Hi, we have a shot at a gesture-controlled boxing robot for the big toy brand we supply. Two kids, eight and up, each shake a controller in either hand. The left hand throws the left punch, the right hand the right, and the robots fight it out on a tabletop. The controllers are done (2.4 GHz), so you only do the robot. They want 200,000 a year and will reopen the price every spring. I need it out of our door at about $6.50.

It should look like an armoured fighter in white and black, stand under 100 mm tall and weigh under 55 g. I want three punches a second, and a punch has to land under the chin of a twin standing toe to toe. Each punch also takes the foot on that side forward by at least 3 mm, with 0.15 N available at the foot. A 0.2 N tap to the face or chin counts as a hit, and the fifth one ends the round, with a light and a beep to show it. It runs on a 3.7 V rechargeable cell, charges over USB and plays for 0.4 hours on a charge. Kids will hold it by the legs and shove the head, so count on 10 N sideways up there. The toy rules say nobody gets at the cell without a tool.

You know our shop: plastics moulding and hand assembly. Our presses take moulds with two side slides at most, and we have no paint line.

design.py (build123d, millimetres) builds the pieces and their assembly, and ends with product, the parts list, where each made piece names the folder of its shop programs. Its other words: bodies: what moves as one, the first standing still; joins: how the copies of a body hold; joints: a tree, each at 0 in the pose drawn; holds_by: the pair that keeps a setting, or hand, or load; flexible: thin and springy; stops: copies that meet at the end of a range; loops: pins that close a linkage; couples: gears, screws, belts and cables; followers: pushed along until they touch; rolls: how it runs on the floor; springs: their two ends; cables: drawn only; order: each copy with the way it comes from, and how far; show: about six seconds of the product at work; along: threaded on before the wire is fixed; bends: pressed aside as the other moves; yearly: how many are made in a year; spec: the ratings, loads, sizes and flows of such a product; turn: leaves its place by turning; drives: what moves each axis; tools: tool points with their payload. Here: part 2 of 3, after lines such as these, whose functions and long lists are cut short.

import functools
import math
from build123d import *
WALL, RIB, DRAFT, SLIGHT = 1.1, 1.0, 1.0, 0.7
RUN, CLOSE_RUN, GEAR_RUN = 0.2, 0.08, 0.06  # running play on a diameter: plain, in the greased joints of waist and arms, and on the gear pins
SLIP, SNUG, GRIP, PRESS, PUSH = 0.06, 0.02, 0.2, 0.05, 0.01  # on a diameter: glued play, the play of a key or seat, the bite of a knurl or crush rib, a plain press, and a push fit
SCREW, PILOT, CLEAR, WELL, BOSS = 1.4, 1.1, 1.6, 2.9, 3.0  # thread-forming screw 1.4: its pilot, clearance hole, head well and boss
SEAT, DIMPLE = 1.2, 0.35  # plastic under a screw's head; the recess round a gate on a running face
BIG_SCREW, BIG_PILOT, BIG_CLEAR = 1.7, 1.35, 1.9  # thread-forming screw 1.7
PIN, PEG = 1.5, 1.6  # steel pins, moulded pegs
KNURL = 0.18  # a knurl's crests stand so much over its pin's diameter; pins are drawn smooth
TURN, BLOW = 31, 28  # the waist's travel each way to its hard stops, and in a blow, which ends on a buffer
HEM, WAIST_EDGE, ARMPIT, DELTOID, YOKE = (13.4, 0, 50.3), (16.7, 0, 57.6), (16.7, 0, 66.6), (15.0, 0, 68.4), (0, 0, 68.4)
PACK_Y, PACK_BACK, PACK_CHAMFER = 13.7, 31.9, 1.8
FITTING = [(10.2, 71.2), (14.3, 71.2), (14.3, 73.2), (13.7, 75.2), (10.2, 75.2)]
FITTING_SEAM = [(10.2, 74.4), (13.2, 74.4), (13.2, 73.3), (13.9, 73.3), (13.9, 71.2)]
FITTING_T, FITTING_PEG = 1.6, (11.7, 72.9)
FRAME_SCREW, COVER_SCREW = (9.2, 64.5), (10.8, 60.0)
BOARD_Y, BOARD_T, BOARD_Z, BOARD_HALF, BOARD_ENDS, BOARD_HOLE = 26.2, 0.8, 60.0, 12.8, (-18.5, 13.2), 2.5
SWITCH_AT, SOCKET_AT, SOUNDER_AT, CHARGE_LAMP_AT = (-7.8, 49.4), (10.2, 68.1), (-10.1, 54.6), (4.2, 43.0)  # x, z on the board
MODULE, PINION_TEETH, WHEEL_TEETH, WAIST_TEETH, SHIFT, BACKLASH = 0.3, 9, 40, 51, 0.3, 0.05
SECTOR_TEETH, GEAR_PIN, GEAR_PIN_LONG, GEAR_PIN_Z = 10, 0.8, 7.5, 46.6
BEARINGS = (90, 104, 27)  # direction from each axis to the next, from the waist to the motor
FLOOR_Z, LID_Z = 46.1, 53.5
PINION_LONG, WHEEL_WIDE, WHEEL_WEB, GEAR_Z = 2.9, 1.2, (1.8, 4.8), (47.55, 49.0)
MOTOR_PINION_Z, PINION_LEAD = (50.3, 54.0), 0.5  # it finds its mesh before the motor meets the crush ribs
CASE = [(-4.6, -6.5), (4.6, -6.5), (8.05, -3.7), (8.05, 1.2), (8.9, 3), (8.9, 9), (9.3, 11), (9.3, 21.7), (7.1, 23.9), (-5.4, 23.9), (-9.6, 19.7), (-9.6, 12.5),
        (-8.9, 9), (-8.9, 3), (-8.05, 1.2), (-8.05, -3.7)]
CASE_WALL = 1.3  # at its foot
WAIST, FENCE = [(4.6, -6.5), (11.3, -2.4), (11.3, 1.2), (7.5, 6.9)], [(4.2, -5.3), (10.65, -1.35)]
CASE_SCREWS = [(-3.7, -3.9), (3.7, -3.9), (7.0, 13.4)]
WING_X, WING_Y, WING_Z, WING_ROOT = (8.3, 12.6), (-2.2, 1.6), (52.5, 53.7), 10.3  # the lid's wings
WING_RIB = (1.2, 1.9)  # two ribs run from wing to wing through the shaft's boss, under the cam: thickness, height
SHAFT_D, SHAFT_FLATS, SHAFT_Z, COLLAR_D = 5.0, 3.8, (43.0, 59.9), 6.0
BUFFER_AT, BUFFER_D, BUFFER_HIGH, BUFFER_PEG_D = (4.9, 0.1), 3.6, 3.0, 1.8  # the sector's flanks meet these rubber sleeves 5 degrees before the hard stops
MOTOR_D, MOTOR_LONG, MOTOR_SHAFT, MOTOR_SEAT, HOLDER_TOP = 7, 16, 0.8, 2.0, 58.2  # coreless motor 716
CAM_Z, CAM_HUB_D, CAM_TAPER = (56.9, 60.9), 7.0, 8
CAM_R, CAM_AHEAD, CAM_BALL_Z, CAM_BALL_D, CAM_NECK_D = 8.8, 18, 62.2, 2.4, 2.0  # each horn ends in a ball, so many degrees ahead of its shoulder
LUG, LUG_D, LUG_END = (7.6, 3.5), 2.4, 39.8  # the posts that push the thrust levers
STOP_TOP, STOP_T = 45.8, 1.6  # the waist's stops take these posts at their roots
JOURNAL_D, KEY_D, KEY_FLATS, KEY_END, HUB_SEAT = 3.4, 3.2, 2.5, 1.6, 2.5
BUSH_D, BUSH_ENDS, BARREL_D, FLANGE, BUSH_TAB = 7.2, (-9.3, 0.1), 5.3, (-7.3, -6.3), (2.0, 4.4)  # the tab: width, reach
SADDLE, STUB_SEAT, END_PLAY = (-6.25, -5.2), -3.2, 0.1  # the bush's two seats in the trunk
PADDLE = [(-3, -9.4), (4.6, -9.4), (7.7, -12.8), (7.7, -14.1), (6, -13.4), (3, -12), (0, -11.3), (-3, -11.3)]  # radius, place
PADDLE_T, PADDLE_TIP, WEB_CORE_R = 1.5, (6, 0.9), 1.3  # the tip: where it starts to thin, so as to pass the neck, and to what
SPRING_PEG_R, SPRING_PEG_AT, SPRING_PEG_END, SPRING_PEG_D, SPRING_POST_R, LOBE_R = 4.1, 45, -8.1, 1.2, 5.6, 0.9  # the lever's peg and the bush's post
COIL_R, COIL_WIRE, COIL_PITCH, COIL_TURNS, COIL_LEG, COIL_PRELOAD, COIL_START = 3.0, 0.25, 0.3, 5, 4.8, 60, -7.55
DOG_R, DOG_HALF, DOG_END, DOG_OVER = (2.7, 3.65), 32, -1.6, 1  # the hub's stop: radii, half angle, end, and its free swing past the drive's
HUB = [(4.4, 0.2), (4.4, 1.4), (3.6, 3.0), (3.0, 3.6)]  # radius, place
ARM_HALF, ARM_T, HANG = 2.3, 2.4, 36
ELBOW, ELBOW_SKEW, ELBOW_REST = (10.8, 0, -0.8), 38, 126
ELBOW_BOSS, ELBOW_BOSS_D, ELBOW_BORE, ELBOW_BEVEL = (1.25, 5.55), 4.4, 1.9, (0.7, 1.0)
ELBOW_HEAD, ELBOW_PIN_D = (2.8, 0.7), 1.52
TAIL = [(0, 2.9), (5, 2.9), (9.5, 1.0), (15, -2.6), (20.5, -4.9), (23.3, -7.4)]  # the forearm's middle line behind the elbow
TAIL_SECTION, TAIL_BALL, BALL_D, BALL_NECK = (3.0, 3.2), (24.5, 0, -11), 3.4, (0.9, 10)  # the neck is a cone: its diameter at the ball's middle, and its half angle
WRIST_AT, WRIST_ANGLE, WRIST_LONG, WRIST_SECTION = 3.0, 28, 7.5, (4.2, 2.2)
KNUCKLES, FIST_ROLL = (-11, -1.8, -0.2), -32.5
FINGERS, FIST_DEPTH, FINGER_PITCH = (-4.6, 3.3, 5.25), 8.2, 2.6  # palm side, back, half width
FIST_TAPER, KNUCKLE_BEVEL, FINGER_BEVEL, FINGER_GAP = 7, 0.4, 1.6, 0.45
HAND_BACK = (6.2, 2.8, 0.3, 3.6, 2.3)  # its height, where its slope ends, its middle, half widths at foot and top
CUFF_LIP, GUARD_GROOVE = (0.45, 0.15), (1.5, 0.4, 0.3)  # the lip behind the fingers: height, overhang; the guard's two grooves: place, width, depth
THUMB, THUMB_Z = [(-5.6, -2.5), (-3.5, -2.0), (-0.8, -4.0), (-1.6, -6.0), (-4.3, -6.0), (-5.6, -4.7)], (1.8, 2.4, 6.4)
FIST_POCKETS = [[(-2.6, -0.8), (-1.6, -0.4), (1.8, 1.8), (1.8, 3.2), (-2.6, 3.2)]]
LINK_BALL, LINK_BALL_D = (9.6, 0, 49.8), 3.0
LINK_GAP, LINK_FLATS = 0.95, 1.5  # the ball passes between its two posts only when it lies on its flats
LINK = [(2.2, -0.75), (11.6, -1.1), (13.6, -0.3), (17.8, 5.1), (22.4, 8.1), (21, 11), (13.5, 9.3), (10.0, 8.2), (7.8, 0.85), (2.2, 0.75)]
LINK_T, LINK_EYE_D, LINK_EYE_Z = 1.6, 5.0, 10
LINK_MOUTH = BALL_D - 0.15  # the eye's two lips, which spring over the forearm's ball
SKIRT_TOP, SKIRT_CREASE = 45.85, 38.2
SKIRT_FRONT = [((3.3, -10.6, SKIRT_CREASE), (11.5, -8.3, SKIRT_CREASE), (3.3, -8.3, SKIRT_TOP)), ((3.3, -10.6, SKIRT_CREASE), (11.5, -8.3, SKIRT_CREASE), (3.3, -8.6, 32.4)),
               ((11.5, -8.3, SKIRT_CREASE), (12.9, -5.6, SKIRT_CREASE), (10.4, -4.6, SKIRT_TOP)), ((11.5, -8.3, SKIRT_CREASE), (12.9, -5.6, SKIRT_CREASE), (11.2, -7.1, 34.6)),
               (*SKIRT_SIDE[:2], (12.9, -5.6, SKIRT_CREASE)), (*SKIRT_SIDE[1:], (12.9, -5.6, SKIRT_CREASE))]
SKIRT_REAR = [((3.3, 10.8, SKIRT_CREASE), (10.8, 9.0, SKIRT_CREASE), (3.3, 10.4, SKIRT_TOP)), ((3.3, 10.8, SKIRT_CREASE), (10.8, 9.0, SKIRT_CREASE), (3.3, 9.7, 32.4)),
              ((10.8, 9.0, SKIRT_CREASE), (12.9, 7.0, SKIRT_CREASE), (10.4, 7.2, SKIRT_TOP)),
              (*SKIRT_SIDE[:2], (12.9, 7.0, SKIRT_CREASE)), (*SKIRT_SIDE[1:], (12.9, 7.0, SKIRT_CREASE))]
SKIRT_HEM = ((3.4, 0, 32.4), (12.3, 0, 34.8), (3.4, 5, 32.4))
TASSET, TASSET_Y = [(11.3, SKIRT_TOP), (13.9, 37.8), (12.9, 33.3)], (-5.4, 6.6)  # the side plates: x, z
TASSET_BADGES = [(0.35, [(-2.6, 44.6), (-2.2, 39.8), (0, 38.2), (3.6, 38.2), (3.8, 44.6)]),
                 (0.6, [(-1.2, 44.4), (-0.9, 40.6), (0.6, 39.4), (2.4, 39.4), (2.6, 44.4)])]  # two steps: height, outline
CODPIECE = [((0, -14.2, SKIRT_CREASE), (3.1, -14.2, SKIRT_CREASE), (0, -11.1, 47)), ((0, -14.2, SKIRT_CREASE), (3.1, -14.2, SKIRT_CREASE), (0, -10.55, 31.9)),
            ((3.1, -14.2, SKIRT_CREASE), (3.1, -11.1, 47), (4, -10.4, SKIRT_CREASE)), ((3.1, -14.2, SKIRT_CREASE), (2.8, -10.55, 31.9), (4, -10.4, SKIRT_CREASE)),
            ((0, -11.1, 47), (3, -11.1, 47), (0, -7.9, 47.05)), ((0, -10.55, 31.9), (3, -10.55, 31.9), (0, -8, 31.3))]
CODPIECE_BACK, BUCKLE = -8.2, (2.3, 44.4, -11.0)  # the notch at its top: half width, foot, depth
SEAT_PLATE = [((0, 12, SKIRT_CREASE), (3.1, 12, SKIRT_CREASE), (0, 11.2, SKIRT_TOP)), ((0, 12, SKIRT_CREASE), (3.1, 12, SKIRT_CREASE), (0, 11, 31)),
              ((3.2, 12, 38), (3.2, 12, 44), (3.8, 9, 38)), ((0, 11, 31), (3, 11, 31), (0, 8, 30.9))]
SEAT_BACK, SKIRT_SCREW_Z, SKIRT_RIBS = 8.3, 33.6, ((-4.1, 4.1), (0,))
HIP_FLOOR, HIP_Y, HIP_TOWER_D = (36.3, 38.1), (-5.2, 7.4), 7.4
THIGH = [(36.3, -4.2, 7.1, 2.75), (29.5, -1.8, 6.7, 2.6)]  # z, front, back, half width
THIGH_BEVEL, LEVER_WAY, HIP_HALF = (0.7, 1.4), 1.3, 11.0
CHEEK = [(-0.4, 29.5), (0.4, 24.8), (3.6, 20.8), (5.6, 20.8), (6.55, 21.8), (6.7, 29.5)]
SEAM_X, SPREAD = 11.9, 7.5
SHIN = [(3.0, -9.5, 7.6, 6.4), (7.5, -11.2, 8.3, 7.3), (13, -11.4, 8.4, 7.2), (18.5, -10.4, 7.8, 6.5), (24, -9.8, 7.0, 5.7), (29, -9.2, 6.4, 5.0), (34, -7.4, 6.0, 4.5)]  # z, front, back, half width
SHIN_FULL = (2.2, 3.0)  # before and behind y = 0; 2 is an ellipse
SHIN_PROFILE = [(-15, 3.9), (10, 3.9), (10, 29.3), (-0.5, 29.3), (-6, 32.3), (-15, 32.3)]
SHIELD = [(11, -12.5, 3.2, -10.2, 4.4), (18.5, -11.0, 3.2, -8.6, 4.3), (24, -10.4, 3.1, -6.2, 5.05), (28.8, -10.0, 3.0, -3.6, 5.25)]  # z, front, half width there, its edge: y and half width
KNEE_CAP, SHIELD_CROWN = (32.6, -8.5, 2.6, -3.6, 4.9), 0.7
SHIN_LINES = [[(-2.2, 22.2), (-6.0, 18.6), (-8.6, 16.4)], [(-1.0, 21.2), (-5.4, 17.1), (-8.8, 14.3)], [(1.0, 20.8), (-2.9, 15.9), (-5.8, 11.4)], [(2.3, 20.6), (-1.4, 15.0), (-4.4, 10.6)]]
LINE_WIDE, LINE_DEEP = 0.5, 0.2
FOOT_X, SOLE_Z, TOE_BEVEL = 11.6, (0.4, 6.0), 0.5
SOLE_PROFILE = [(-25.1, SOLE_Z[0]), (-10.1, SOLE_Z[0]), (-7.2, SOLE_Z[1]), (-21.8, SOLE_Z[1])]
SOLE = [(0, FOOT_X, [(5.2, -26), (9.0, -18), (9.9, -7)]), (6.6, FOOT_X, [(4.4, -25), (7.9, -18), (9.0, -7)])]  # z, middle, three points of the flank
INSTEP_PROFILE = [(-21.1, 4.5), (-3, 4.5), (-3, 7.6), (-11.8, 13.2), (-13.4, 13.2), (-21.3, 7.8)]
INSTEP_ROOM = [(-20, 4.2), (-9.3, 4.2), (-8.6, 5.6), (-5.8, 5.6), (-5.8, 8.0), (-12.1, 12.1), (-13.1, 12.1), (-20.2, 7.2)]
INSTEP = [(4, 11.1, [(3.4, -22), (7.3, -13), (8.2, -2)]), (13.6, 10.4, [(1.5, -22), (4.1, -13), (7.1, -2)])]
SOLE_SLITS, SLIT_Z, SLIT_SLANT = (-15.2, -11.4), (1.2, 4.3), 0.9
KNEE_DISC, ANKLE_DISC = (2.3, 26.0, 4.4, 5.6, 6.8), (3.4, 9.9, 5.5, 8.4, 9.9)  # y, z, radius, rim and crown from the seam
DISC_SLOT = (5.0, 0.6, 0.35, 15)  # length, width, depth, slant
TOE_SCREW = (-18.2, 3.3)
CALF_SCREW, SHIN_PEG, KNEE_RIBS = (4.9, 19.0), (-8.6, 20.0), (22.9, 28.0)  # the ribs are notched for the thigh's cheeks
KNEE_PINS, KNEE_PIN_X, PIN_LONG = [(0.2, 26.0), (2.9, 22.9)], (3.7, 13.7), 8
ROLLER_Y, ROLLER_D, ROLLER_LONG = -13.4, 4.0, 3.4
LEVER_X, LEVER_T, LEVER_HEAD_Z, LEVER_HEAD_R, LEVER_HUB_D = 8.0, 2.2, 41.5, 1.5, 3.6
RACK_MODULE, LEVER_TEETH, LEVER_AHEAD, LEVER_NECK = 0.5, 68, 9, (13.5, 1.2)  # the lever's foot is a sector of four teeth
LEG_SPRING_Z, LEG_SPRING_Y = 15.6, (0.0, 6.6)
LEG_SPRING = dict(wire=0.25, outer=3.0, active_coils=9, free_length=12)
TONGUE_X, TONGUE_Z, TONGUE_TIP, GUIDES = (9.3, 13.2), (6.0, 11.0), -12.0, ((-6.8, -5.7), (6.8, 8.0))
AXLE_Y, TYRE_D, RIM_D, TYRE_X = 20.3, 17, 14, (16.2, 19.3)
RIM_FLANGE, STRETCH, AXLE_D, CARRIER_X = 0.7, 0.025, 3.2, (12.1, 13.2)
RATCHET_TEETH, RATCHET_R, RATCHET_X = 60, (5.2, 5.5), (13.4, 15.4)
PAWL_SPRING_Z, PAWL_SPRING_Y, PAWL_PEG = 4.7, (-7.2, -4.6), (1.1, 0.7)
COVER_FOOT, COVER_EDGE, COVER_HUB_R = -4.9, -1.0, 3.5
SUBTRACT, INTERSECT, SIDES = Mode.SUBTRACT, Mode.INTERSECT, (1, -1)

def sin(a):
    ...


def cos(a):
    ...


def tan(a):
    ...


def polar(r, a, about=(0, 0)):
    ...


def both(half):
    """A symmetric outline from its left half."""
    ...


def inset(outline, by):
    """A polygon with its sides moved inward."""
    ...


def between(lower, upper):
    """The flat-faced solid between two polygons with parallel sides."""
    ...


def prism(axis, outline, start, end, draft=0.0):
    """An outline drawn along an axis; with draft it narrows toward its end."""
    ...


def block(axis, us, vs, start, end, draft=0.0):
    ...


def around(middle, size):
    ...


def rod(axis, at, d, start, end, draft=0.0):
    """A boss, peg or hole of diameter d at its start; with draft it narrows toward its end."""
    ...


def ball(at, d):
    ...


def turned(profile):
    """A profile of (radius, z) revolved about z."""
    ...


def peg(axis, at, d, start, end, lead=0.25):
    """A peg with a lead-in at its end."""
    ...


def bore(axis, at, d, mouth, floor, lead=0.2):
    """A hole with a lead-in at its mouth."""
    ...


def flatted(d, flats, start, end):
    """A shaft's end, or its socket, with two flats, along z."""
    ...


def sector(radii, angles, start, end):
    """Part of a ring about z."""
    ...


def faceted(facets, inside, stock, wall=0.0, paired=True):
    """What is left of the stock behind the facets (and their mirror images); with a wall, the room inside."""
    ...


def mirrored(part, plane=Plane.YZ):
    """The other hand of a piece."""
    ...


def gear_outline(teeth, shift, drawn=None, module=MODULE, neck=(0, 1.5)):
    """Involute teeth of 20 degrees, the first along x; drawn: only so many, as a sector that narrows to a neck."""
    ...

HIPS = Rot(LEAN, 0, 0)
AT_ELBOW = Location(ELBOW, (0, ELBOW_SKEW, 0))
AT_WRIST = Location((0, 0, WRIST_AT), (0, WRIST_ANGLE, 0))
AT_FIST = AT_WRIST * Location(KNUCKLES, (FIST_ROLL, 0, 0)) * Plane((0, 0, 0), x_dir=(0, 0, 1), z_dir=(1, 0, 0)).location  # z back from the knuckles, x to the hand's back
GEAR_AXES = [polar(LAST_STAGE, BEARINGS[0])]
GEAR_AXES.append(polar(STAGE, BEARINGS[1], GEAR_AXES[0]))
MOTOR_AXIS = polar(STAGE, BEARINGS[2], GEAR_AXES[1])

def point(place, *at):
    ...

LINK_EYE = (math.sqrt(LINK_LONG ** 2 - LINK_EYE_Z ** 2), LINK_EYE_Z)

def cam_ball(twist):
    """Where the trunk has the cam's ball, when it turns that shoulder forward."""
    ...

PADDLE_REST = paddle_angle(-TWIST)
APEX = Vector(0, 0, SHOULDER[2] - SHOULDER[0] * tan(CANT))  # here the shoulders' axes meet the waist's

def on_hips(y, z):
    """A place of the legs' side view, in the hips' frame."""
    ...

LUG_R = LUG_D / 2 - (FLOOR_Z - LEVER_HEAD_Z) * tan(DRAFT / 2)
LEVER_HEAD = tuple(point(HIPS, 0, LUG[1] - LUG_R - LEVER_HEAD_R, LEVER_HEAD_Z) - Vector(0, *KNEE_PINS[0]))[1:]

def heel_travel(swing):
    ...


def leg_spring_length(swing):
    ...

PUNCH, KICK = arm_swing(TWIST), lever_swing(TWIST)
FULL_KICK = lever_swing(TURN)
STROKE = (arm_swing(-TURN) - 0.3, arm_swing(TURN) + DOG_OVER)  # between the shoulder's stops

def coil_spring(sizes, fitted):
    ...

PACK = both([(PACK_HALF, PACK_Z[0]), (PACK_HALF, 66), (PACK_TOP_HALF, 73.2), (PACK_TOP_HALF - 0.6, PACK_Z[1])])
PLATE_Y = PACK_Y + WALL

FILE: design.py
@functools.cache
def pack_body(wall=0.0):
    outline, shoulder = inset(PACK, wall), PACK_BACK - PACK_CHAMFER - wall / 2
    with BuildPart() as body:
        add(prism("Y", outline, PLATE_Y - wall, shoulder, DRAFT / 1.5))
        add(prism("Y", inset(outline, (shoulder - PLATE_Y + wall) * tan(DRAFT / 1.5)), shoulder, PACK_BACK - wall, 30))
    return body.part


SWITCH_WINDOW, SOCKET_WINDOW = (4.4, 2.2), (3.1, 8.1)


def make_pack_cover():
    with BuildPart() as room:
        add(pack_body(WALL))
        for hand in SIDES:
            add(rod("Y", (hand * COVER_SCREW[0], COVER_SCREW[1]), WELL + 1.7, BOARD_Y + BOARD_T, PACK_BACK, -DRAFT), mode=SUBTRACT)
        add(block("Y", around(MOTOR_AXIS[0] - MOTOR_D / 2 + 0.6, RIB), (LID_TOP + MOTOR_LONG + 0.25, 80), MOTOR_AXIS[1] - 1.5, PACK_BACK, -DRAFT / 2), mode=SUBTRACT)  # keeps the motor in its socket
    with BuildPart() as cover:
        add(pack_body())
        add(room.part, mode=SUBTRACT)
        for hand in SIDES:
            at = (hand * COVER_SCREW[0], COVER_SCREW[1])
            add(rod("Y", at, CLEAR, BOARD_Y, PACK_BACK), mode=SUBTRACT)
            add(rod("Y", at, WELL, BOARD_Y + BOARD_T + 1.0, PACK_BACK + 1, -DRAFT), mode=SUBTRACT)
        for (x, z), (wide, high) in ((SWITCH_AT, SWITCH_WINDOW), (SOCKET_AT, SOCKET_WINDOW)):
            add(block("Y", around(x, wide), around(z, high), PACK_BACK - 2, PACK_BACK + 1), mode=SUBTRACT)
        add(rod("Y", CHARGE_LAMP_AT, 1.5, PACK_BACK - 2, PACK_BACK + 1), mode=SUBTRACT)
        for k in range(5):  # sound holes
            add(rod("Y", polar(2.2 * bool(k), 90 * k + 45, SOUNDER_AT), 1.1, PACK_BACK - 2, PACK_BACK + 1), mode=SUBTRACT)
    return cover.part


def make_shoulder_fitting_left():
    front = PACK_Y - FITTING_T
    with BuildPart() as fitting:
        add(prism("Y", FITTING, front, PACK_Y))
        for (u0, v0), (u1, v1) in zip(FITTING_SEAM, FITTING_SEAM[1:]):
            add(block("Y", (min(u0, u1) - 0.15, max(u0, u1) + 0.15), (min(v0, v1) - 0.15, max(v0, v1) + 0.15), front - 1, front + 0.25), mode=SUBTRACT)
        add(block("Y", (FITTING[0][0] - 1, 13.1), (71.6, 72.8), front - 1, front + 0.5), mode=SUBTRACT)
        add(peg("Y", FITTING_PEG, PEG, PACK_Y, PLATE_Y + 0.2))
    return fitting.part


def make_shoulder_fitting_right():
    return mirrored(make_shoulder_fitting_left())


# ---------------------------------------------------------------- gearbox
INSIDE_Z, LID_TOP = FLOOR_Z + WALL, LID_Z + WALL


def link_seat(hand, start, gap):
    """A post whose dimple holds the guide link's ball."""
    at = (hand * LINK_BALL[0], LINK_BALL[1])
    return rod("Z", at, 3.2, LINK_BALL[2] + gap, start, -DRAFT).cut(ball((*at, LINK_BALL[2]), LINK_BALL_D + CLOSE_RUN)).solid()


def make_waist_frame():
    with BuildPart() as frame:
        add(prism("Z", both(WAIST), FLOOR_Z, INSIDE_Z, SLIGHT))
        add(prism("Z", both(WAIST[1::-1]) + both(FENCE[::-1])[::-1], FLOOR_Z, HEM[2] - 0.25, SLIGHT))
        add(prism("Z", CASE, FLOOR_Z, LID_Z, SLIGHT))
        with BuildPart(mode=SUBTRACT):
            add(prism("Z", inset(CASE, CASE_WALL), INSIDE_Z, LID_Z + 1, -SLIGHT))
            for at in CASE_SCREWS:
                add(rod("Z", at, BOSS + 0.2, LID_Z, FLOOR_Z, -DRAFT), mode=SUBTRACT)
            add(rod("Z", (0, 0), COLLAR_D + 1, FLOOR_Z, GEAR_Z[0] - 0.05), mode=SUBTRACT)
            for at, z in zip(GEAR_AXES, GEAR_Z):
                add(rod("Z", at, 2.9, FLOOR_Z, z - 0.02), mode=SUBTRACT)
        for hand in SIDES:
            add(link_seat(hand, FLOOR_Z + 0.5, -LINK_GAP))
            add(rod("Z", (hand * LUG[0], LUG[1]), LUG_D, FLOOR_Z, LUG_END, DRAFT / 2))
            add(peg("Z", (hand * BUFFER_AT[0], BUFFER_AT[1]), BUFFER_PEG_D, INSIDE_Z, INSIDE_Z + BUFFER_HIGH))
        add(bore("Z", (0, 0), SHAFT_D + CLOSE_RUN, GEAR_Z[0] - 0.05, FLOOR_Z - 1), mode=SUBTRACT)
        for at, z in zip(GEAR_AXES, GEAR_Z):
            add(rod("Z", at, GEAR_PIN - PUSH, GEAR_PIN_Z, z), mode=SUBTRACT)
        for at in CASE_SCREWS:
            add(bore("Z", at, PILOT, LID_Z, LID_Z - 4.6), mode=SUBTRACT)
    return frame.part


def make_buffer():
    with BuildPart() as buffer:
        with BuildSketch():
            Circle(BUFFER_D / 2)
            Circle(BUFFER_PEG_D * (1 - 2 * STRETCH) / 2, mode=SUBTRACT)
        extrude(amount=BUFFER_HIGH)
    return buffer.part


SECTOR_Z = (GEAR_Z[0] + 0.1, GEAR_Z[0] + PINION_LONG - 0.3)


def upper_shaft(play, end):
    return rod("Z", (0, 0), SHAFT_D + play, SECTOR_Z[1], end, DRAFT / 2)


def make_gearbox_lid():
    """It carries the motor in a socket, and its ribbed wings hang the gearbox in the trunk."""
    with BuildPart() as lid:
        add(prism("Z", inset(CASE, 0.1), LID_Z, LID_TOP))
        add(block("Z", around(0, 2 * WING_ROOT), WING_Y, LID_Z, LID_TOP))
        for edge, inward in zip(WING_Y, SIDES):
            add(block("Z", around(0, 2 * WING_ROOT), sorted((edge, edge + inward * WING_RIB[0])), LID_TOP, LID_TOP + WING_RIB[1], DRAFT))
        add(rod("Z", (0, 0), SHAFT_D + 2 * WALL, LID_Z, CAM_Z[0] - END_PLAY, SLIGHT))
        add(rod("Z", MOTOR_AXIS, MOTOR_D + 2.2, LID_Z, HOLDER_TOP, SLIGHT))
        for at in GEAR_AXES:
            add(rod("Z", at, 2.9, LID_Z, GEAR_Z[1] + PINION_LONG + WHEEL_WIDE + 0.15))
        add(rod("Z", polar(1.9, BEARINGS[0] + 180, GEAR_AXES[0]), PEG, LID_Z, GEAR_Z[0] + PINION_LONG + WHEEL_WIDE + 0.15, DRAFT))  # holds the last gear down
        for hand in SIDES:
            add(block("Z", sorted(hand * x for x in WING_X), WING_Y, *WING_Z))
            add(link_seat(hand, WING_Z[1], LINK_GAP))
        add(rod("Z", MOTOR_AXIS, MOTOR_D + SLIP, LID_TOP + MOTOR_SEAT, LID_TOP), mode=SUBTRACT)
        add(rod("Z", MOTOR_AXIS, MOTOR_D + SLIP, LID_TOP + MOTOR_SEAT, HOLDER_TOP, -DRAFT), mode=SUBTRACT)
        for a in range(0, 360, 60):  # crush ribs
            add(peg("Z", polar((MOTOR_D - GRIP + RIB) / 2, a, MOTOR_AXIS), RIB, LID_Z, LID_TOP + MOTOR_SEAT))
        add(rod("Z", MOTOR_AXIS, 4.3, LID_Z - 1, LID_TOP + 1), mode=SUBTRACT)
        add([upper_shaft(CLOSE_RUN, CAM_Z[0]), rod("Z", (0, 0), SHAFT_D + 0.5, LID_Z, LID_Z + 0.3, 45)], mode=SUBTRACT)
        for at in GEAR_AXES:
            add(bore("Z", at, GEAR_PIN + SNUG, LID_Z - 0.25, GEAR_PIN_Z + GEAR_PIN_LONG + 0.05, 0.1), mode=SUBTRACT)
        for at in CASE_SCREWS:
            add(rod("Z", at, CLEAR, LID_Z - 1, LID_TOP + 1), mode=SUBTRACT)
    return lid.part


def make_motor_pinion():
    """Its teeth are pointed at the lower end, which enters first."""
    long, tip = MOTOR_PINION_Z[1] - MOTOR_PINION_Z[0], MODULE * (PINION_TEETH / 2 + 1 + SHIFT)
    with BuildPart() as pinion:
        extrude(gear_outline(PINION_TEETH, SHIFT), long)
        add(turned([(0, 0), (tip - 2 * MODULE, 0), (tip, PINION_LEAD), (tip, long), (0, long)]), mode=INTERSECT)
        Hole((MOTOR_SHAFT + KNURL - GRIP) / 2)
    return pinion.part


def make_compound_gear():
    """The wheel's web is sunk, and takes the gate."""
    top = PINION_LONG + WHEEL_WIDE
    with BuildPart() as gear:
        extrude(gear_outline(PINION_TEETH, SHIFT), PINION_LONG)
        extrude(Pos(0, 0, PINION_LONG) * gear_outline(WHEEL_TEETH, -SHIFT), WHEEL_WIDE)
        with BuildSketch(Plane.XY.offset(top)):
            Circle(WHEEL_WEB[1])
            Circle(WHEEL_WEB[0], mode=SUBTRACT)
        extrude(amount=-DIMPLE, mode=SUBTRACT)
        Hole((GEAR_PIN + GEAR_RUN) / 2)
    return gear.part


def make_waist_gear():
    """A sector of 10 teeth on the waist's shaft; it stands still with the hips, and the gearbox walks round it."""
    with BuildPart() as gear:
        extrude(Location((0, 0, SECTOR_Z[0]), (0, 0, BEARINGS[0])) * gear_outline(WAIST_TEETH, -SHIFT, SECTOR_TEETH), SECTOR_Z[1] - SECTOR_Z[0])
        add(rod("Z", (0, 0), COLLAR_D, *SECTOR_Z))
        add(rod("Z", (0, 0), SHAFT_D, FLOOR_Z - 0.1, SECTOR_Z[0]))
        add(upper_shaft(0, CAM_Z[0]))
        add(flatted(SHAFT_D, SHAFT_FLATS, SHAFT_Z[0], FLOOR_Z))
        add(flatted(CAM_KEY_D, SHAFT_FLATS, CAM_Z[0] - 0.1, SHAFT_Z[1]))
        add(bore("Z", (0, 0), BIG_PILOT, SHAFT_Z[0], SHAFT_Z[0] + 7.5), mode=SUBTRACT)
        add(bore("Z", (0, 0), BIG_PILOT, SHAFT_Z[1], SHAFT_Z[1] - 7.5), mode=SUBTRACT)
    return gear.part


CAM_KEY_D = SHAFT_D - RUN


def make_arm_cam():
    """It stands still on top of the waist's shaft. Its two horns point away from the apex, and their balls push the arm levers' paddles."""
    reach, root = (cam_ball(0) - APEX).length, CAM_HUB_D / 2 - 0.5
    with BuildPart() as horn:
        add(Plane(APEX, z_dir=cam_ball(0) - APEX) * rod("Z", (0, 0), CAM_NECK_D, reach, root, -CAM_TAPER))
        add(ball(cam_ball(0), CAM_BALL_D))
        split(bisect_by=Plane.XY.offset(CAM_Z[0]))
    with BuildPart() as cam:
        add(rod("Z", (0, 0), CAM_HUB_D, *CAM_Z))
        add([horn.part, horn.part.mirror(Plane.YZ)])
        add(flatted(CAM_KEY_D + SNUG, SHAFT_FLATS + SNUG, CAM_Z[0] - 1, SHAFT_Z[1]), mode=SUBTRACT)
        add(rod("Z", (0, 0), BIG_CLEAR, *CAM_Z), mode=SUBTRACT)
    return cam.part


# ---------------------------------------------------------------- arms
def journal(play, end):
    return rod("Z", (0, 0), JOURNAL_D + play, PADDLE[0][1], end, DRAFT / 2)


def square_key(play, start):
    return (rod("Z", (0, 0), KEY_D + play, start, KEY_END) & block("Z", around(0, KEY_FLATS + play), around(0, KEY_FLATS + play), start, KEY_END)).solid()


def make_arm_lever_left():
    """The shoulder's shaft. The cam's ball moves in its xz plane and only pushes the paddle, so an arm that is pulled forward swings free."""
    web, face, r = PADDLE[0][1], -CAM_BALL_D / 2, BARREL_D / 2
    spot, (end, tip) = polar(SPRING_PEG_R, -SPRING_PEG_AT), PADDLE[3]
    with BuildPart() as lever:
        with BuildSketch(Plane.XY.offset(tip)):
            Circle(r)
            with Locations((-0.3, face - 0.2)):
                Rectangle(2 * r, 2 * r, align=Align.MIN, mode=SUBTRACT)  # the ball's way
            Circle(WEB_CORE_R)
            with Locations(spot):
                Circle(LOBE_R)
        extrude(amount=web - tip)
        add(prism("Z", [(0, face), (0, face - PADDLE_T), (PADDLE_TIP[0], face - PADDLE_T), (end, face - PADDLE_TIP[1]), (end, face)], tip, web, DRAFT / 2))
        add(prism("Y", PADDLE, -5, 5), mode=INTERSECT)
        add([journal(0, HUB[0][1]), square_key(0, 0)])
        add(peg("Z", spot, SPRING_PEG_D, web, SPRING_PEG_END, 0.1))
        add(bore("Z", (0, 0), PILOT, KEY_END, KEY_END - 5), mode=SUBTRACT)
    return lever.part


def make_arm_lever_right():
    return mirrored(make_arm_lever_left(), Plane.XZ)


def make_shoulder_bush():
    """The shoulder's one long bearing. Its barrel and post carry the wound spring, its tabs lie in chest and back, and the ends of its window stop the arm's dog."""
    (tab, reach), ear = BUSH_TAB, SPRING_PEG_D + 0.4
    with BuildPart() as bush:
        with BuildSketch(Plane.XY.offset(FLANGE[0])):
            Circle(BUSH_D / 2)
            Rectangle(tab, 2 * reach)
            SlotCenterPoint((-SPRING_POST_R / 2, 0), (-SPRING_POST_R, 0), ear)
        extrude(amount=FLANGE[1] - FLANGE[0])
        add(rod("Z", (0, 0), BUSH_D, FLANGE[1], BUSH_ENDS[1], DRAFT / 2))
        add(rod("Z", (0, 0), BARREL_D, FLANGE[0], BUSH_ENDS[0]))
        add(peg("Z", (-SPRING_POST_R, 0), SPRING_PEG_D, FLANGE[0], BUSH_ENDS[0], 0.1))
        add([journal(CLOSE_RUN, 1), rod("Z", (0, 0), JOURNAL_D + 0.4, BUSH_ENDS[0], BUSH_ENDS[0] + 0.3, 45)], mode=SUBTRACT)
        add(sector((DOG_R[0] - 0.15, BUSH_D), around(0, STROKE[1] - STROKE[0] + 2 * DOG_HALF), DOG_END - RUN, 1), mode=SUBTRACT)
    return bush.part


def leg_lag(radius):
    """How far round the axis a peg at this radius stands from the place where the leg that it bears leaves the coil."""
    return math.degrees(math.acos((COIL_R + (COIL_WIRE + SPRING_PEG_D) / 2) / radius))


def coil_winding(swing):
    """Degrees of coil, from the leg on the bush's post round to the leg on the lever's peg. Until the lever is in, this leg too rests on the post."""
    return 360 * COIL_TURNS + PADDLE_REST + swing + SPRING_PEG_AT - leg_lag(SPRING_PEG_R) - leg_lag(SPRING_POST_R)


def arm_spring_path(swing):
    coil = Edge.make_helix(COIL_PITCH, COIL_PITCH * coil_winding(swing) / 360, COIL_R).moved(Location((0, 0, COIL_START), (180, 0, leg_lag(SPRING_POST_R) - 180)))
    return [Edge.make_line(coil @ 0 - (coil % 0) * COIL_LEG, coil @ 0), coil, Edge.make_line(coil @ 1, coil @ 1 + (coil % 1) * COIL_LEG)]


def arm_spring(swing):
    path = Wire(arm_spring_path(swing))
    with BuildPart() as spring:
        with BuildSketch(Plane(path @ 0, z_dir=path % 0)):
            Circle(COIL_WIRE / 2)
        sweep(path=path)
    return spring.part


def make_arm_spring_left():
    return arm_spring(0)


def make_arm_spring_right():
    return mirrored(arm_spring(PUNCH), Plane.XZ)


def arm_plate(outside, inside):
    """The upper arm's side view, flat at the hub and bent in at the elbow, between two levels from its middle."""
    middle, (x, _, z) = HUB[0][1] + ARM_T / 2, ELBOW
    knee = x - (middle - z) / tan(ELBOW_SKEW)
    line = lambda by: [(-8, middle + by), (knee + by * tan(ELBOW_SKEW / 2), middle + by), (x + 8 * cos(ELBOW_SKEW) + by * sin(ELBOW_SKEW), z - 8 * sin(ELBOW_SKEW) + by * cos(ELBOW_SKEW))]
    return line(outside) + line(inside)[::-1]


def upper_arm_blank():
    """As it leaves the mould; the elbow's hole lies aslant to the draw, and is drilled."""
    with BuildPart() as arm:
        with BuildSketch(Plane.XY.offset(-6)):
            with Locations((ELBOW[0] / 2, 0)):
                Rectangle(ELBOW[0], 2 * ARM_HALF)
            with Locations((ELBOW[0], 0)):
                Ellipse(ARM_HALF * cos(ELBOW_SKEW) + 0.6, ARM_HALF)
        extrude(amount=12)
        add(prism("Y", arm_plate(ARM_T / 2, -ARM_T / 2), -5, 5), mode=INTERSECT)
        add(turned([(0, HUB[0][1]), *HUB, (0, HUB[-1][1])]))
        add(sector(DOG_R, around(HANG + sum(STROKE) / 2, 2 * DOG_HALF), DOG_END, HUB[0][1]))
        add(Rot(0, 0, HANG - PADDLE_REST) * square_key(SNUG, -1), mode=SUBTRACT)
        add(rod("Z", (0, 0), CLEAR, 0, 4), mode=SUBTRACT)
        add(rod("Z", (0, 0), WELL, HUB_SEAT, 4), mode=SUBTRACT)
    return arm.part


def make_upper_arm_left():
    with BuildPart() as arm:
        add(upper_arm_blank())
        add(AT_ELBOW * rod("Z", (0, 0), PIN, -2, 2), mode=SUBTRACT)
    return arm.part


def make_upper_arm_right():
    return mirrored(make_upper_arm_left(), Plane.XZ)


WRIST_TOP = point(AT_WRIST, 1.1 - WRIST_LONG, 0, WRIST_SECTION[0] / 2)


def make_forearm():
    """The elbow's axis is z. In front the wrist plugs into the fist; behind, the tail ends in the guide link's ball."""
    (thick, deep), (foot, top), boss = TAIL_SECTION, ELBOW_BOSS, ELBOW_BOSS_D / 2
    with BuildPart() as forearm:
        with BuildSketch(Plane.XZ):
            with BuildLine():
                FilletPolyline(TAIL, radius=5)
                offset(amount=deep / 2 - 0.2)
            make_face()
        extrude(amount=thick / 2, both=True)
        add(AT_WRIST * block("X", around(0, WRIST_SECTION[1]), around(0, WRIST_SECTION[0]), -WRIST_LONG, -1.5))
        add(block("Y", (-20, 20), (WRIST_TOP.Z, 20), -3, 3), mode=SUBTRACT)  # lead-in
        add(AT_WRIST * block("X", around(0, thick), around(0, 2.8), -2.4, 0))
        add(turned([(0, foot), (boss, foot), (boss, top - ELBOW_BEVEL[1]), (boss - ELBOW_BEVEL[0], top), (0, top)]))
        add(block("Z", (-3.3, 3), (-4, 4), -3, ELBOW_BOSS[0]), mode=SUBTRACT)  # clears the upper arm
        add(rod("Z", (0, 0), ELBOW_HEAD[0] + 0.4, ELBOW_BOSS[1], 9), mode=SUBTRACT)
        neck = Vector(TAIL[-1][0], 0, TAIL[-1][1]) - Vector(TAIL_BALL)
        add(Plane(TAIL_BALL, z_dir=neck) * rod("Z", (0, 0), BALL_NECK[0], 0, neck.length, -BALL_NECK[1]))
        add(ball(TAIL_BALL, BALL_D))
        add(rod("Z", (0, 0), ELBOW_BORE, 0, 6), mode=SUBTRACT)
    return forearm.part


ELBOW_JOURNAL = (ELBOW_BORE - CLOSE_RUN, ELBOW_BOSS[1] - ELBOW_BOSS[0] + END_PLAY)
ELBOW_PIN_LONG = ELBOW_JOURNAL[1] + ARM_T
ELBOW_PIN = [(0, -ELBOW_PIN_LONG), (ELBOW_PIN_D / 2 - 0.2, -ELBOW_PIN_LONG), (ELBOW_PIN_D / 2, 0.3 - ELBOW_PIN_LONG), (ELBOW_PIN_D / 2, -ELBOW_JOURNAL[1]),
             (ELBOW_JOURNAL[0] / 2, -ELBOW_JOURNAL[1]), (ELBOW_JOURNAL[0] / 2, 0), (ELBOW_HEAD[0] / 2, 0),
             (ELBOW_HEAD[0] / 2, ELBOW_HEAD[1] - 0.25), (ELBOW_HEAD[0] / 2 - 0.3, ELBOW_HEAD[1]), (0, ELBOW_HEAD[1])]


def make_elbow_pin():
    """Headed from wire; z = 0 is under the head. Its shoulder sets the elbow's end play, and its knurled tip passes the bore untouched."""
    return turned(ELBOW_PIN)


def guard_grooves(more=0.0):
    """Two grooves down the slope of the hand's guard."""
    (high, slope, middle, _, _), back, (place, wide, deep) = HAND_BACK, FINGERS[1], GUARD_GROOVE
    face = lambda x: KNUCKLE_BEVEL + (slope - KNUCKLE_BEVEL) * (x - back) / (high - back)
    x0, x1 = back + CUFF_LIP[0] + 0.3 - more, high - 0.3 + more
    return [prism("Y", [(x0, -1), (x0, face(x0) + deep + more), (x1, face(x1) + deep + more), (x1, -1)], *around(middle + hand * place, wide + 2 * more)) for hand in SIDES]


def make_fist_left():
    """z runs back from the knuckles, x to the back of the hand, -y to the thumb; it tapers to the wrist."""
    palm, back, half = FINGERS
    high, slope, middle, foot, top = HAND_BACK
    bevel, lean = KNUCKLE_BEVEL, FIST_DEPTH * tan(FIST_TAPER)
    across, along = (lambda x, z: ((x, 0, z), (x, 1, z))), (lambda y, z: ((0, y, z), (1, y, z)))
    fingers = [(*across(palm, FINGER_BEVEL), (palm + FINGER_BEVEL, 0, 0)), (*across(palm, FINGER_BEVEL), (palm + lean, 0, FINGER_BEVEL + FIST_DEPTH)),
               (*across(back, bevel), (back - bevel, 0, 0)), (*across(back, bevel), (back - lean / 3, 0, FIST_DEPTH))]
    guard = [(*across(high, slope), (back, 0, bevel)), (*across(high, slope), (high - lean / 2, 0, FIST_DEPTH))]
    lip = [(*across(back + CUFF_LIP[0], bevel), (back + CUFF_LIP[0] - lean / 3, 0, FIST_DEPTH))]
    for s in SIDES:
        lip.append((*along(s * (half + CUFF_LIP[1]), bevel), (0, s * (half + CUFF_LIP[1] - lean), FIST_DEPTH)))
        fingers += [(*along(s * half, bevel), (0, s * (half - bevel), 0)), (*along(s * half, bevel), (0, s * (half - 0.03), FINGER_BEVEL)),
                    (*along(s * half, FINGER_BEVEL), (0, s * (half - lean), FIST_DEPTH))]
        guard.append(((back, middle + s * foot, bevel), (high, middle + s * top, bevel), (back, middle + s * (foot - lean / 3), FIST_DEPTH)))
    with BuildPart() as fist:
        add(faceted(fingers, (0, 0, 4), block("Z", (-9, 9), (-9, 9), 0, FIST_DEPTH), paired=False))
        add(faceted(guard, (4, 0, 5), block("Z", (back - 0.8, 9), (-9, 9), bevel, FIST_DEPTH), paired=False))
        add(faceted(lip, (back, 0, 4), block("Z", (back - 0.8, 9), (-9, 9), bevel, FIST_DEPTH), paired=False))
        add(guard_grooves(), mode=SUBTRACT)
        add([prism("Z", THUMB, THUMB_Z[1], THUMB_Z[0], 35), prism("Z", THUMB, *THUMB_Z[1:], FIST_TAPER / 2)])
        for k in (-1, 0, 1):  # between the fingers, over the knuckles and down the palm
            deep, end = 0.3, THUMB_Z[0] if k < 0 else FIST_DEPTH + 1
            path = [(back - bevel, -1), (back - bevel, deep), (palm + FINGER_BEVEL + deep / 2, deep), (palm + deep, FINGER_BEVEL + deep / 2),
                    (palm + deep + (end - FINGER_BEVEL) * tan(FIST_TAPER), end), (palm - 1, end), (palm - 1, -1)]
            add(prism("Y", path, *around(k * FINGER_PITCH, FINGER_GAP)), mode=SUBTRACT)
        for pocket in FIST_POCKETS:
            add(prism("Z", pocket, FIST_DEPTH, 1.6, DRAFT / 2), mode=SUBTRACT)
        add(AT_FIST.inverse() * AT_WRIST * block("X", around(0, WRIST_SECTION[1] + SLIP), around(0, WRIST_SECTION[0] + SLIP), KNUCKLES[0] + FIST_DEPTH + 1, -WRIST_LONG), mode=SUBTRACT)
    return fist.part


def make_fist_right():
    return mirrored(make_fist_left(), Plane.XZ)


def make_guide_link():
    """Its ball, at the origin, slips flat between two posts of the gearbox, and a quarter turn traps it. Its eye snaps over the forearm's ball, square to its load."""
    with BuildPart() as link:
        with BuildSketch(Plane.XZ) as outline:
            with BuildLine():
                Polyline(LINK, close=True)
            make_face()
            fillet(outline.vertices().filter_by_position(Axis.X, 8, 18), 2)
            with Locations(LINK_EYE):
                Circle(LINK_EYE_D / 2)
        extrude(amount=LINK_T / 2, both=True)
        add(rod("X", (0, 0), 1.45, 0, 3))
        add(ball((0, 0, 0), LINK_BALL_D) & block("Y", (-2, 2), (-2, 2), *around(0, LINK_FLATS)))
        add(Pos(LINK_EYE[0], 0, LINK_EYE[1]) * Rot(90, 0, 0) * Solid.make_sphere((BALL_D + CLOSE_RUN) / 2), mode=SUBTRACT)
        add(rod("Y", LINK_EYE, LINK_MOUTH, -LINK_T, LINK_T), mode=SUBTRACT)
    return link.part

# ---------------------------------------------------------------- hips
def make_hip_frame():
    """The tower is keyed to the waist gear; the two thighs hang from the floor and end in cheeks for the knee pins."""
    reach = math.hypot(*LUG)
    stop = math.degrees(math.atan2(LUG[1], LUG[0]) + math.asin(LUG_R / reach)) + TURN
    (across, along), (neck, _, _, narrow) = THIGH_BEVEL, THIGH[1]
    with BuildPart() as thigh:
        add(between(*[[Vector(LEVER_X + x, y, z) for x, y in both([(half - across, front), (half, front + along), (half, back)])] for z, front, back, half in THIGH]))
        add(prism("X", CHEEK, 0, 12) & block("Z", around(LEVER_X, 2 * narrow), (-6, 8), neck, CHEEK[2][1] - 1, DRAFT / 2))
    with BuildPart() as frame:
        add(block("Z", around(0, 2 * HIP_HALF), HIP_Y, *HIP_FLOOR))
        add([thigh.part, thigh.part.mirror(Plane.YZ)])
        add(rod("Z", (0, 0), HIP_TOWER_D, FLOOR_Z - 0.1, HIP_FLOOR[1], -DRAFT / 2))
        wall = Rot(0, 0, stop) * block("Z", (3, reach + 0.6), (0, STOP_T), STOP_TOP, HIP_FLOOR[1], -DRAFT / 2)  # the waist's stop
        for solid in (rod("Z", polar(reach - 0.3, stop + 6), 2.8, *HIP_FLOOR), wall):
            add([solid, solid.mirror(Plane.YZ)])
        add(block("Z", (-2, 2), (4.9, 6.1), STOP_TOP, HIP_FLOOR[1], -DRAFT / 2))  # braces the two stops against each other
        for solid in thigh_room():
            add([solid, solid.mirror(Plane.YZ)], mode=SUBTRACT)
        add([knee_hole(at, hand) for at in KNEE_PINS for hand in SIDES], mode=SUBTRACT)
        add(flatted(SHAFT_D + SNUG, SHAFT_FLATS + SNUG, SHAFT_Z[0], FLOOR_Z), mode=SUBTRACT)
        add(rod("Z", (0, 0), BIG_CLEAR, 35, FLOOR_Z), mode=SUBTRACT)
        add(rod("Z", (0, 0), 4.6, SHAFT_Z[0] - WALL, HIP_FLOOR[0] - 1, -DRAFT), mode=SUBTRACT)
    return frame.part


def knee_hole(at, hand):
    return bore("X", on_hips(*at), PIN + SLIP, hand * (LEVER_X + THIGH[1][3]), hand * (LEVER_X - THIGH[1][3]), 0.3)


def thigh_room():
    """The lever's way through a thigh, and the gap between its cheeks."""
    (_, front, back, _), (neck, neck_front, neck_back, _) = THIGH
    ring = lambda z, more, y0, y1: [Vector(LEVER_X + x, y, z) for x, y in both([(LEVER_WAY + more, y0), (LEVER_WAY + more, y1)])]
    return [between(ring(HIP_FLOOR[1] + 0.01, 0.08, front + 0.65, back - WALL), ring(neck, 0, neck_front + WALL, neck_back - WALL)),
            between(ring(neck, 0, -6, 8), ring(CHEEK[2][1] - 1, 0.09, -6, 8))]


@functools.cache
def skirt_body(side, wall=0.0):
    """The front (-1) or back (1) half of the skirt as a solid; with a wall, the room inside, open above and below."""
    past = bool(wall)
    stock = lambda low, high, far=20, near=-past: block("Z", (-20, 20), sorted((side * near, side * far)), low - 2 * past, high + 2 * past)
    end = abs(TASSET_Y[side > 0])
    plates = [((x0, 0, z0), (x1, 0, z1), (x0 - 0.25, side * end, z0)) for (x0, z0), (x1, z1) in zip(TASSET, TASSET[1:])]
    with BuildPart() as body:
        add(faceted(SKIRT_FRONT if side < 0 else SKIRT_REAR, (0, side, 39), stock(30, SKIRT_TOP), wall))
        add(faceted([SKIRT_HEM], (0, 0, 39), stock(SKIRT_HEM[0][2], 50), -2 * past), mode=INTERSECT)
        add(faceted(plates, (0, side, 39), stock(TASSET[-1][1], SKIRT_TOP, end - wall), wall))
        if side < 0:
            add(faceted(CODPIECE, (0, -11, 39), stock(20, 60, 20, -CODPIECE_BACK - 2 * past), wall))
        else:
            add(faceted(SEAT_PLATE, (0, 10, 39), stock(20, SKIRT_TOP, 20, SEAT_BACK - 2 * past), wall))
        if not wall:
            for proud, outline in TASSET_BADGES:
                add(faceted(plates[:1], (0, side, 39), stock(30, 50), -proud) & prism("X", outline, -20, 20))
    return body.part


def skirt_half(side):
    edge = HIP_Y[side > 0]
    boss = lambda long: rod("Y", (0, SKIRT_SCREW_Z), BOSS + 0.2 if side < 0 else WELL + 2, 0, side * long, -SLIGHT)
    with BuildPart() as room:
        add(skirt_body(side, WALL))
        add(boss(16), mode=SUBTRACT)
        for x in SKIRT_RIBS[side > 0]:  # forks that take the hip frame's floor
            add(block("Y", around(x, RIB), (HIP_FLOOR[0] - 1.6, HIP_FLOOR[1] + 1.6), edge - side * 1.1, side * 16, -DRAFT / 2), mode=SUBTRACT)
        if side < 0:
            add(block("Y", around(0, 9), (BUCKLE[1] - WALL, 50), BUCKLE[2] + 1.2 + WALL, -16), mode=SUBTRACT)
    with BuildPart() as skirt:
        add(skirt_body(side))
        add(room.part, mode=SUBTRACT)
        add(boss(9))
        add(block("Y", around(0, 2 * HIP_HALF + SLIP), (HIP_FLOOR[0] - 0.02, HIP_FLOOR[1] + 0.02), -side, edge + side * 0.02), mode=SUBTRACT)
        if side < 0:
            add(bore("Y", (0, SKIRT_SCREW_Z), PILOT, 0, -4.6), mode=SUBTRACT)
            add(block("Y", around(0, 2 * BUCKLE[0]), (BUCKLE[1], 50), BUCKLE[2] + 0.2, -16, -DRAFT * 2), mode=SUBTRACT)
        else:
            for hand in SIDES:  # clears the thighs
                add(block("Y", around(hand * LEVER_X, 2 * THIGH[0][3]), (TASSET[-1][1] - 1, HIP_FLOOR[0]), 0, THIGH[0][2]), mode=SUBTRACT)
            add(rod("Y", (0, SKIRT_SCREW_Z), CLEAR, -1, 2), mode=SUBTRACT)
            add(rod("Y", (0, SKIRT_SCREW_Z), WELL, 1.2, 14, -DRAFT / 2), mode=SUBTRACT)
    return skirt.part


def make_skirt_front():
    return skirt_half(-1)


def make_skirt_back():
    return skirt_half(1)


# ---------------------------------------------------------------- legs
def seam_x(z):
    return SEAM_X - z * tan(SPREAD)


def from_seam(outline, side, start, end, draft=0.0):
    """A side view drawn outward (1) or inward (-1) between two distances from the leg's seam."""
    return between(*[[Vector(seam_x(z) + side * far, y, z) for y, z in inset(outline, far * tan(draft))] for far in (start, end)])


@functools.cache
def shin(wall=0.0):
    def section(z, front, back, half):
        bulge = lambda share, a: math.copysign(abs(share) ** (2 / SHIN_FULL[sin(a) > 0]), share)
        spots = [Vector(seam_x(z) + (half - wall) * bulge(cos(a), a), ((back if sin(a) > 0 else -front) - wall) * bulge(sin(a), a), z) for a in range(255, 615, 30)]
        return Wire([Edge.make_spline(spots, periodic=True, parameters=list(range(len(spots) + 1)))])
    return Solid.make_loft([section(*row) for row in SHIN])


@functools.cache
def shield():
    """The plate on the front of the shin, with the knee cap above its crease."""
    def section(z, front, nose, edge, half):
        corners = [Vector(seam_x(z) + x, y, z) for x, y in both([(nose, front + SHIELD_CROWN), (half, edge)])]
        return Wire([*Wire.make_polygon(corners, close=False).edges(), Edge.make_three_point_arc(corners[-1], (seam_x(z), front, z), corners[0])])
    return Solid.make_loft([section(*row) for row in SHIELD]).fuse(Solid.make_loft([section(*SHIELD[-1]), section(*KNEE_CAP)], ruled=True))


def flanks(rows, wall):
    """The curved sides of sole or instep."""
    with BuildPart() as body:
        for z, middle, flank in rows:
            with BuildSketch(Plane.XY.offset(z)):
                with BuildLine():
                    arcs = [ThreePointArc([(middle + hand * (x - wall * 1.1), y) for x, y in flank]) for hand in SIDES]
                    for end in (0, 1):
                        Line(arcs[0] @ end, arcs[1] @ end)
                make_face()
        loft(ruled=True)
    return body.part.solid()


def disc(sizes, side, wall):
    """A domed disc on the side of the leg; it leans with the leg."""
    y, z, r, rim, crown = sizes
    dome = (r ** 2 + (crown - rim) ** 2) / (2 * (crown - rim))
    centre = Vector(seam_x(z), y, z) + Vector(cos(SPREAD), 0, sin(SPREAD)) * side * (crown - dome)
    plug = rod("X", (y, z), 2 * (r - wall) + 0.4, seam_x(z) - side * 2, seam_x(z) + side * 12, DRAFT)
    return (Location(centre, (0, 0, 90)) * Solid.make_sphere(dome - wall) & plug).solid()


@functools.cache
def leg_body(side, wall=0.0):
    """The outer (1) or inner (-1) half of the left leg as a solid; with a wall, the room inside, open at the top."""
    half = lambda profile: from_seam(profile, side, -bool(wall), 14, DRAFT)
    upper = inset(SHIN_PROFILE, wall)[:2] + [(10, 33.5), (-15, 33.5)] if wall else SHIN_PROFILE
    with BuildPart() as body:
        add(shin(wall + bool(wall) * LINE_DEEP / 2) & half(upper))
        (toe, low), *rest = SOLE_PROFILE
        add(flanks(SOLE, wall) & half(inset(SOLE_PROFILE, wall) if wall else [(toe + TOE_BEVEL / 2, low + TOE_BEVEL), (toe + 2 * TOE_BEVEL, low), *rest]))
        add(flanks(INSTEP, wall) & half(inset(INSTEP_ROOM, wall - WALL) if wall else INSTEP_PROFILE))
        if not wall:
            add(shield() & half(SHIN_PROFILE))
        for sizes in (ANKLE_DISC,) if wall else (KNEE_DISC, ANKLE_DISC):
            add(disc(sizes, side, wall * 1.2) & half(both([(20, 0), (20, 40)])))
    return body.part


def thigh_way(side, more=0.0):
    """Above the leg's rim, only the outer part of the knee disc stands."""
    (back, rim), (front, _) = SHIN_PROFILE[2:4]
    return from_seam([(front - 1, rim - 0.15), (back, rim - 0.15), (back, rim + 5), (front - 1, rim + 5)], side, -1, KNEE_DISC[3] - 1.3 + more)


def strip(line, wide):
    """A solid bar along x with the outline of a groove along a line."""
    with BuildSketch(Plane.YZ) as outline:
        with BuildLine():
            ThreePointArc(line) if len(line) == 3 else Line(line)
            offset(amount=wide / 2)
        make_face()
    return Solid.extrude(outline.sketch.face(), (25, 0, 0))


@functools.cache
def leg_half(side):
    far = 25 * (side > 0)
    rib = lambda ys, zs: from_seam([(ys[0], zs[0]), (ys[1], zs[0]), (ys[1], zs[1]), (ys[0], zs[1])], side, 0, 12, -DRAFT / 2)
    boss = lambda at, d: rod("X", at, d, seam_x(at[1]) - 2 * side, far, -DRAFT / 2)
    cheek, roller, pegged = LEVER_X + side * THIGH[1][3], seam_x(ROLLER_D / 2), seam_x(SHIN_PEG[1])
    with BuildPart() as room:
        add(leg_body(side, WALL))
        add(Pos(cheek - 25 * (side < 0), 0, 0) * strip(KNEE_PINS, 3.6), mode=SUBTRACT)
        for z in KNEE_RIBS:
            add(block("X", (-12, 12), around(z, RIB + 0.2), LEVER_X + side * (LEVER_WAY + 0.3), far, -DRAFT / 2), mode=SUBTRACT)
        add([boss(CALF_SCREW, WELL + 2 * RIB if side > 0 else BOSS), boss(SHIN_PEG, PEG + 2 * RIB)], mode=SUBTRACT)
        add(rib((GUIDES[0][0], GUIDES[0][1]), (0, TONGUE_Z[1] + 2.4)), mode=SUBTRACT)
        add(rib((GUIDES[1][0], 12), (0, TONGUE_Z[1] + 2.4)), mode=SUBTRACT)
        add(rib((LEG_SPRING_Y[1] - 1.4, 12), around(LEG_SPRING_Z, 5.2 if side < 0 else RIB)), mode=SUBTRACT)
        add(rib((TOE_SCREW[0] - 2.5, TOE_SCREW[0] + (2.5 if side > 0 else BOSS / 2)), (0, SOLE_Z[1] - 0.2)), mode=SUBTRACT)
        add(block("X", (TOE_SCREW[0] if side > 0 else ROLLER_Y - 1.8, -5), (0, ROLLER_D / 2 + 1.7), roller + side * (ROLLER_LONG / 2 + RUN), far, -DRAFT), mode=SUBTRACT)
    with BuildPart() as leg:
        add(leg_body(side))
        add([room.part, thigh_way(side)], mode=SUBTRACT)
        add(block("X", (TONGUE_TIP, 12), (TONGUE_Z[0] - RUN / 2, TONGUE_Z[1] + RUN / 2), TONGUE_X[0] - RUN / 2, TONGUE_X[1] + RUN / 2), mode=SUBTRACT)
        add(block("X", around(ROLLER_Y, ROLLER_D + 0.5), (0, ROLLER_D + 0.3), *around(roller, ROLLER_LONG + 2 * RUN)), mode=SUBTRACT)
        for at in KNEE_PINS:
            add(bore("X", at, PIN - PUSH, cheek, KNEE_PIN_X[side > 0] + side * 0.1), mode=SUBTRACT)
        add(HIPS * prism("X", inset(CHEEK, -SNUG), LEVER_X + side * LEVER_WAY, cheek), mode=SUBTRACT)
        add(bore("X", (ROLLER_Y, ROLLER_D / 2), PIN + KNURL - GRIP, roller + side * (ROLLER_LONG / 2 + RUN), roller + side * (PIN_LONG / 2 + 0.1)), mode=SUBTRACT)
        for at in (TOE_SCREW, CALF_SCREW):
            seam = seam_x(at[1])
            holes = [rod("X", at, CLEAR, seam - 1, seam + 2), rod("X", at, WELL, seam + SEAT, 25, -DRAFT / 2)] if side > 0 else [rod("X", at, PILOT, seam + 1, seam - 4.3)]
            add(holes, mode=SUBTRACT)
        if side > 0:
            add(peg("X", SHIN_PEG, PEG, pegged + 0.5, pegged - 1.6))
            for line in SHIN_LINES:
                add((strip(line, LINE_WIDE) & from_seam(SHIN_PROFILE, 1, 2, 14)).cut(shin(LINE_DEEP)), mode=SUBTRACT)
        else:
            add(bore("X", SHIN_PEG, PEG + SLIP, pegged + 0.2, pegged - 1.8, 0.3), mode=SUBTRACT)
            seat = LEG_SPRING["outer"] + RUN
            add(block("X", (LEG_SPRING_Y[1] - 2, LEG_SPRING_Y[1]), around(LEG_SPRING_Z, seat), LEVER_X - seat / 2, SEAM_X), mode=SUBTRACT)
        for y in SOLE_SLITS:
            add((strip([(y, SLIT_Z[0]), (y + SLIT_SLANT, SLIT_Z[1])], 0.6) & from_seam(SOLE_PROFILE, side, 4, 14)).cut(flanks(SOLE, LINE_DEEP)), mode=SUBTRACT)
        for sizes in (KNEE_DISC, ANKLE_DISC):
            long, wide, deep, slant = DISC_SLOT
            slot = [polar(end * (long - wide) / 2, 90 - slant, sizes[:2]) for end in SIDES]
            add((strip(slot, wide) & from_seam(SHIN_PROFILE, side, sizes[3], 14)).cut(disc(sizes, side, deep)), mode=SUBTRACT)
    return leg.part


def make_left_leg_outer():
    return leg_half(1)


def make_left_leg_inner():
    return leg_half(-1)


def make_right_leg_outer():
    return mirrored(leg_half(1))


def make_right_leg_inner():
    return mirrored(leg_half(-1))


def make_thrust_lever():
    """Its pivot is the origin; the waist pushes its head, the spring its lower arm, and the teeth at its foot drive the heel."""
    pad = (LEG_SPRING_Y[0] - KNEE_PINS[0][0], LEG_SPRING_Z - KNEE_PINS[0][1])
    (head_y, head_z), (foot_y, foot_z) = LEVER_HEAD, polar(LEVER_NECK[0] + 0.6, -90 - LEVER_AHEAD)
    with BuildPart() as lever:
        with BuildSketch(Plane.YZ):
            with BuildLine():
                Polyline((1.3, 0), (head_y + 0.8, head_z), (head_y - 0.8, head_z), (-1.3, 0), (foot_y - 1.3, foot_z), (foot_y + 1.3, foot_z), (pad[0], pad[1] - 1.6), (pad[0], pad[1] + 1.6), close=True)
            make_face()
            Circle(LEVER_HUB_D / 2)
            with Locations(LEVER_HEAD):
                Circle(LEVER_HEAD_R)
            add(gear_outline(LEVER_TEETH, 0, 4, RACK_MODULE, LEVER_NECK), rotation=-90 - LEVER_AHEAD)
            Circle((PIN + RUN) / 2, mode=SUBTRACT)
        extrude(amount=LEVER_T / 2, both=True)
        add(peg("Y", (0, pad[1]), 2.1, pad[0] - 0.5, pad[0] + 1.4))
    return lever.part


def make_leg_spring_left():
    return coil_spring(LEG_SPRING, leg_spring_length(0))


def make_leg_spring_right():
    return coil_spring(LEG_SPRING, leg_spring_length(KICK))


def make_foot_roller():
    """One end is sunk, and takes the gate."""
    r, hole, end, edge = ROLLER_D / 2, (PIN + RUN) / 2, ROLLER_LONG / 2, 0.25
    return turned([(hole, -end), (r - edge, -end), (r, edge - end), (r, end - edge), (r - edge, end), (r - 2 * edge, end), (r - 2 * edge, end - DIMPLE), (hole, end - DIMPLE)])


# ---------------------------------------------------------------- heels; the wheel's axis is x
AXLE_Z = TYRE_D / 2
TONGUE = ((TONGUE_TIP - AXLE_Y, -8), (TONGUE_Z[0] - AXLE_Z, TONGUE_Z[1] - AXLE_Z))
COVER_SIDE = [(-14, COVER_FOOT), (COVER_EDGE, COVER_FOOT), (COVER_EDGE, 14), (-14, 14)]
HEEL_STROKE = heel_travel(FULL_KICK) + 0.2


def about_axle(profile):
    return Rot(0, 90, 0) * Rot(0, 0, 45) * turned(profile)


def rack(start, end):
    """The side view of the rack under the thrust lever, between two ends."""
    pitch, line = math.pi * RACK_MODULE, KNEE_PINS[0][1] - RACK_MODULE * LEVER_TEETH / 2 - AXLE_Z
    middle, root, tip = KNEE_PINS[0][0] - heel_travel(LEVER_AHEAD) - AXLE_Y, line - 1.25 * RACK_MODULE, line + 0.95 * RACK_MODULE
    flank = lambda k, hand, z: (middle + k * pitch + hand * (pitch / 4 - BACKLASH - (z - line) * tan(20)), z)
    teeth = [flank(k, hand, z) for k in range(-1, 3) for hand, z in ((-1, root), (-1, tip), (1, tip), (1, root))]
    return [(start, TONGUE[1][0]), (start, root), *teeth, (end, root), (end, root - 0.5), (end - 1.2, TONGUE[1][0])]


HEEL_RAISED = (GUIDES[0][1] - AXLE_Y, GUIDES[1][0] - HEEL_STROKE - AXLE_Y)


PAWL_X = sum(RATCHET_X) / 2
PEG_WINDOW = ((PAWL_SPRING_Y[0], PAWL_SPRING_Y[0] + 1.2), around(PAWL_SPRING_Z, 1.3))  # the mould forms the spring's peg through it
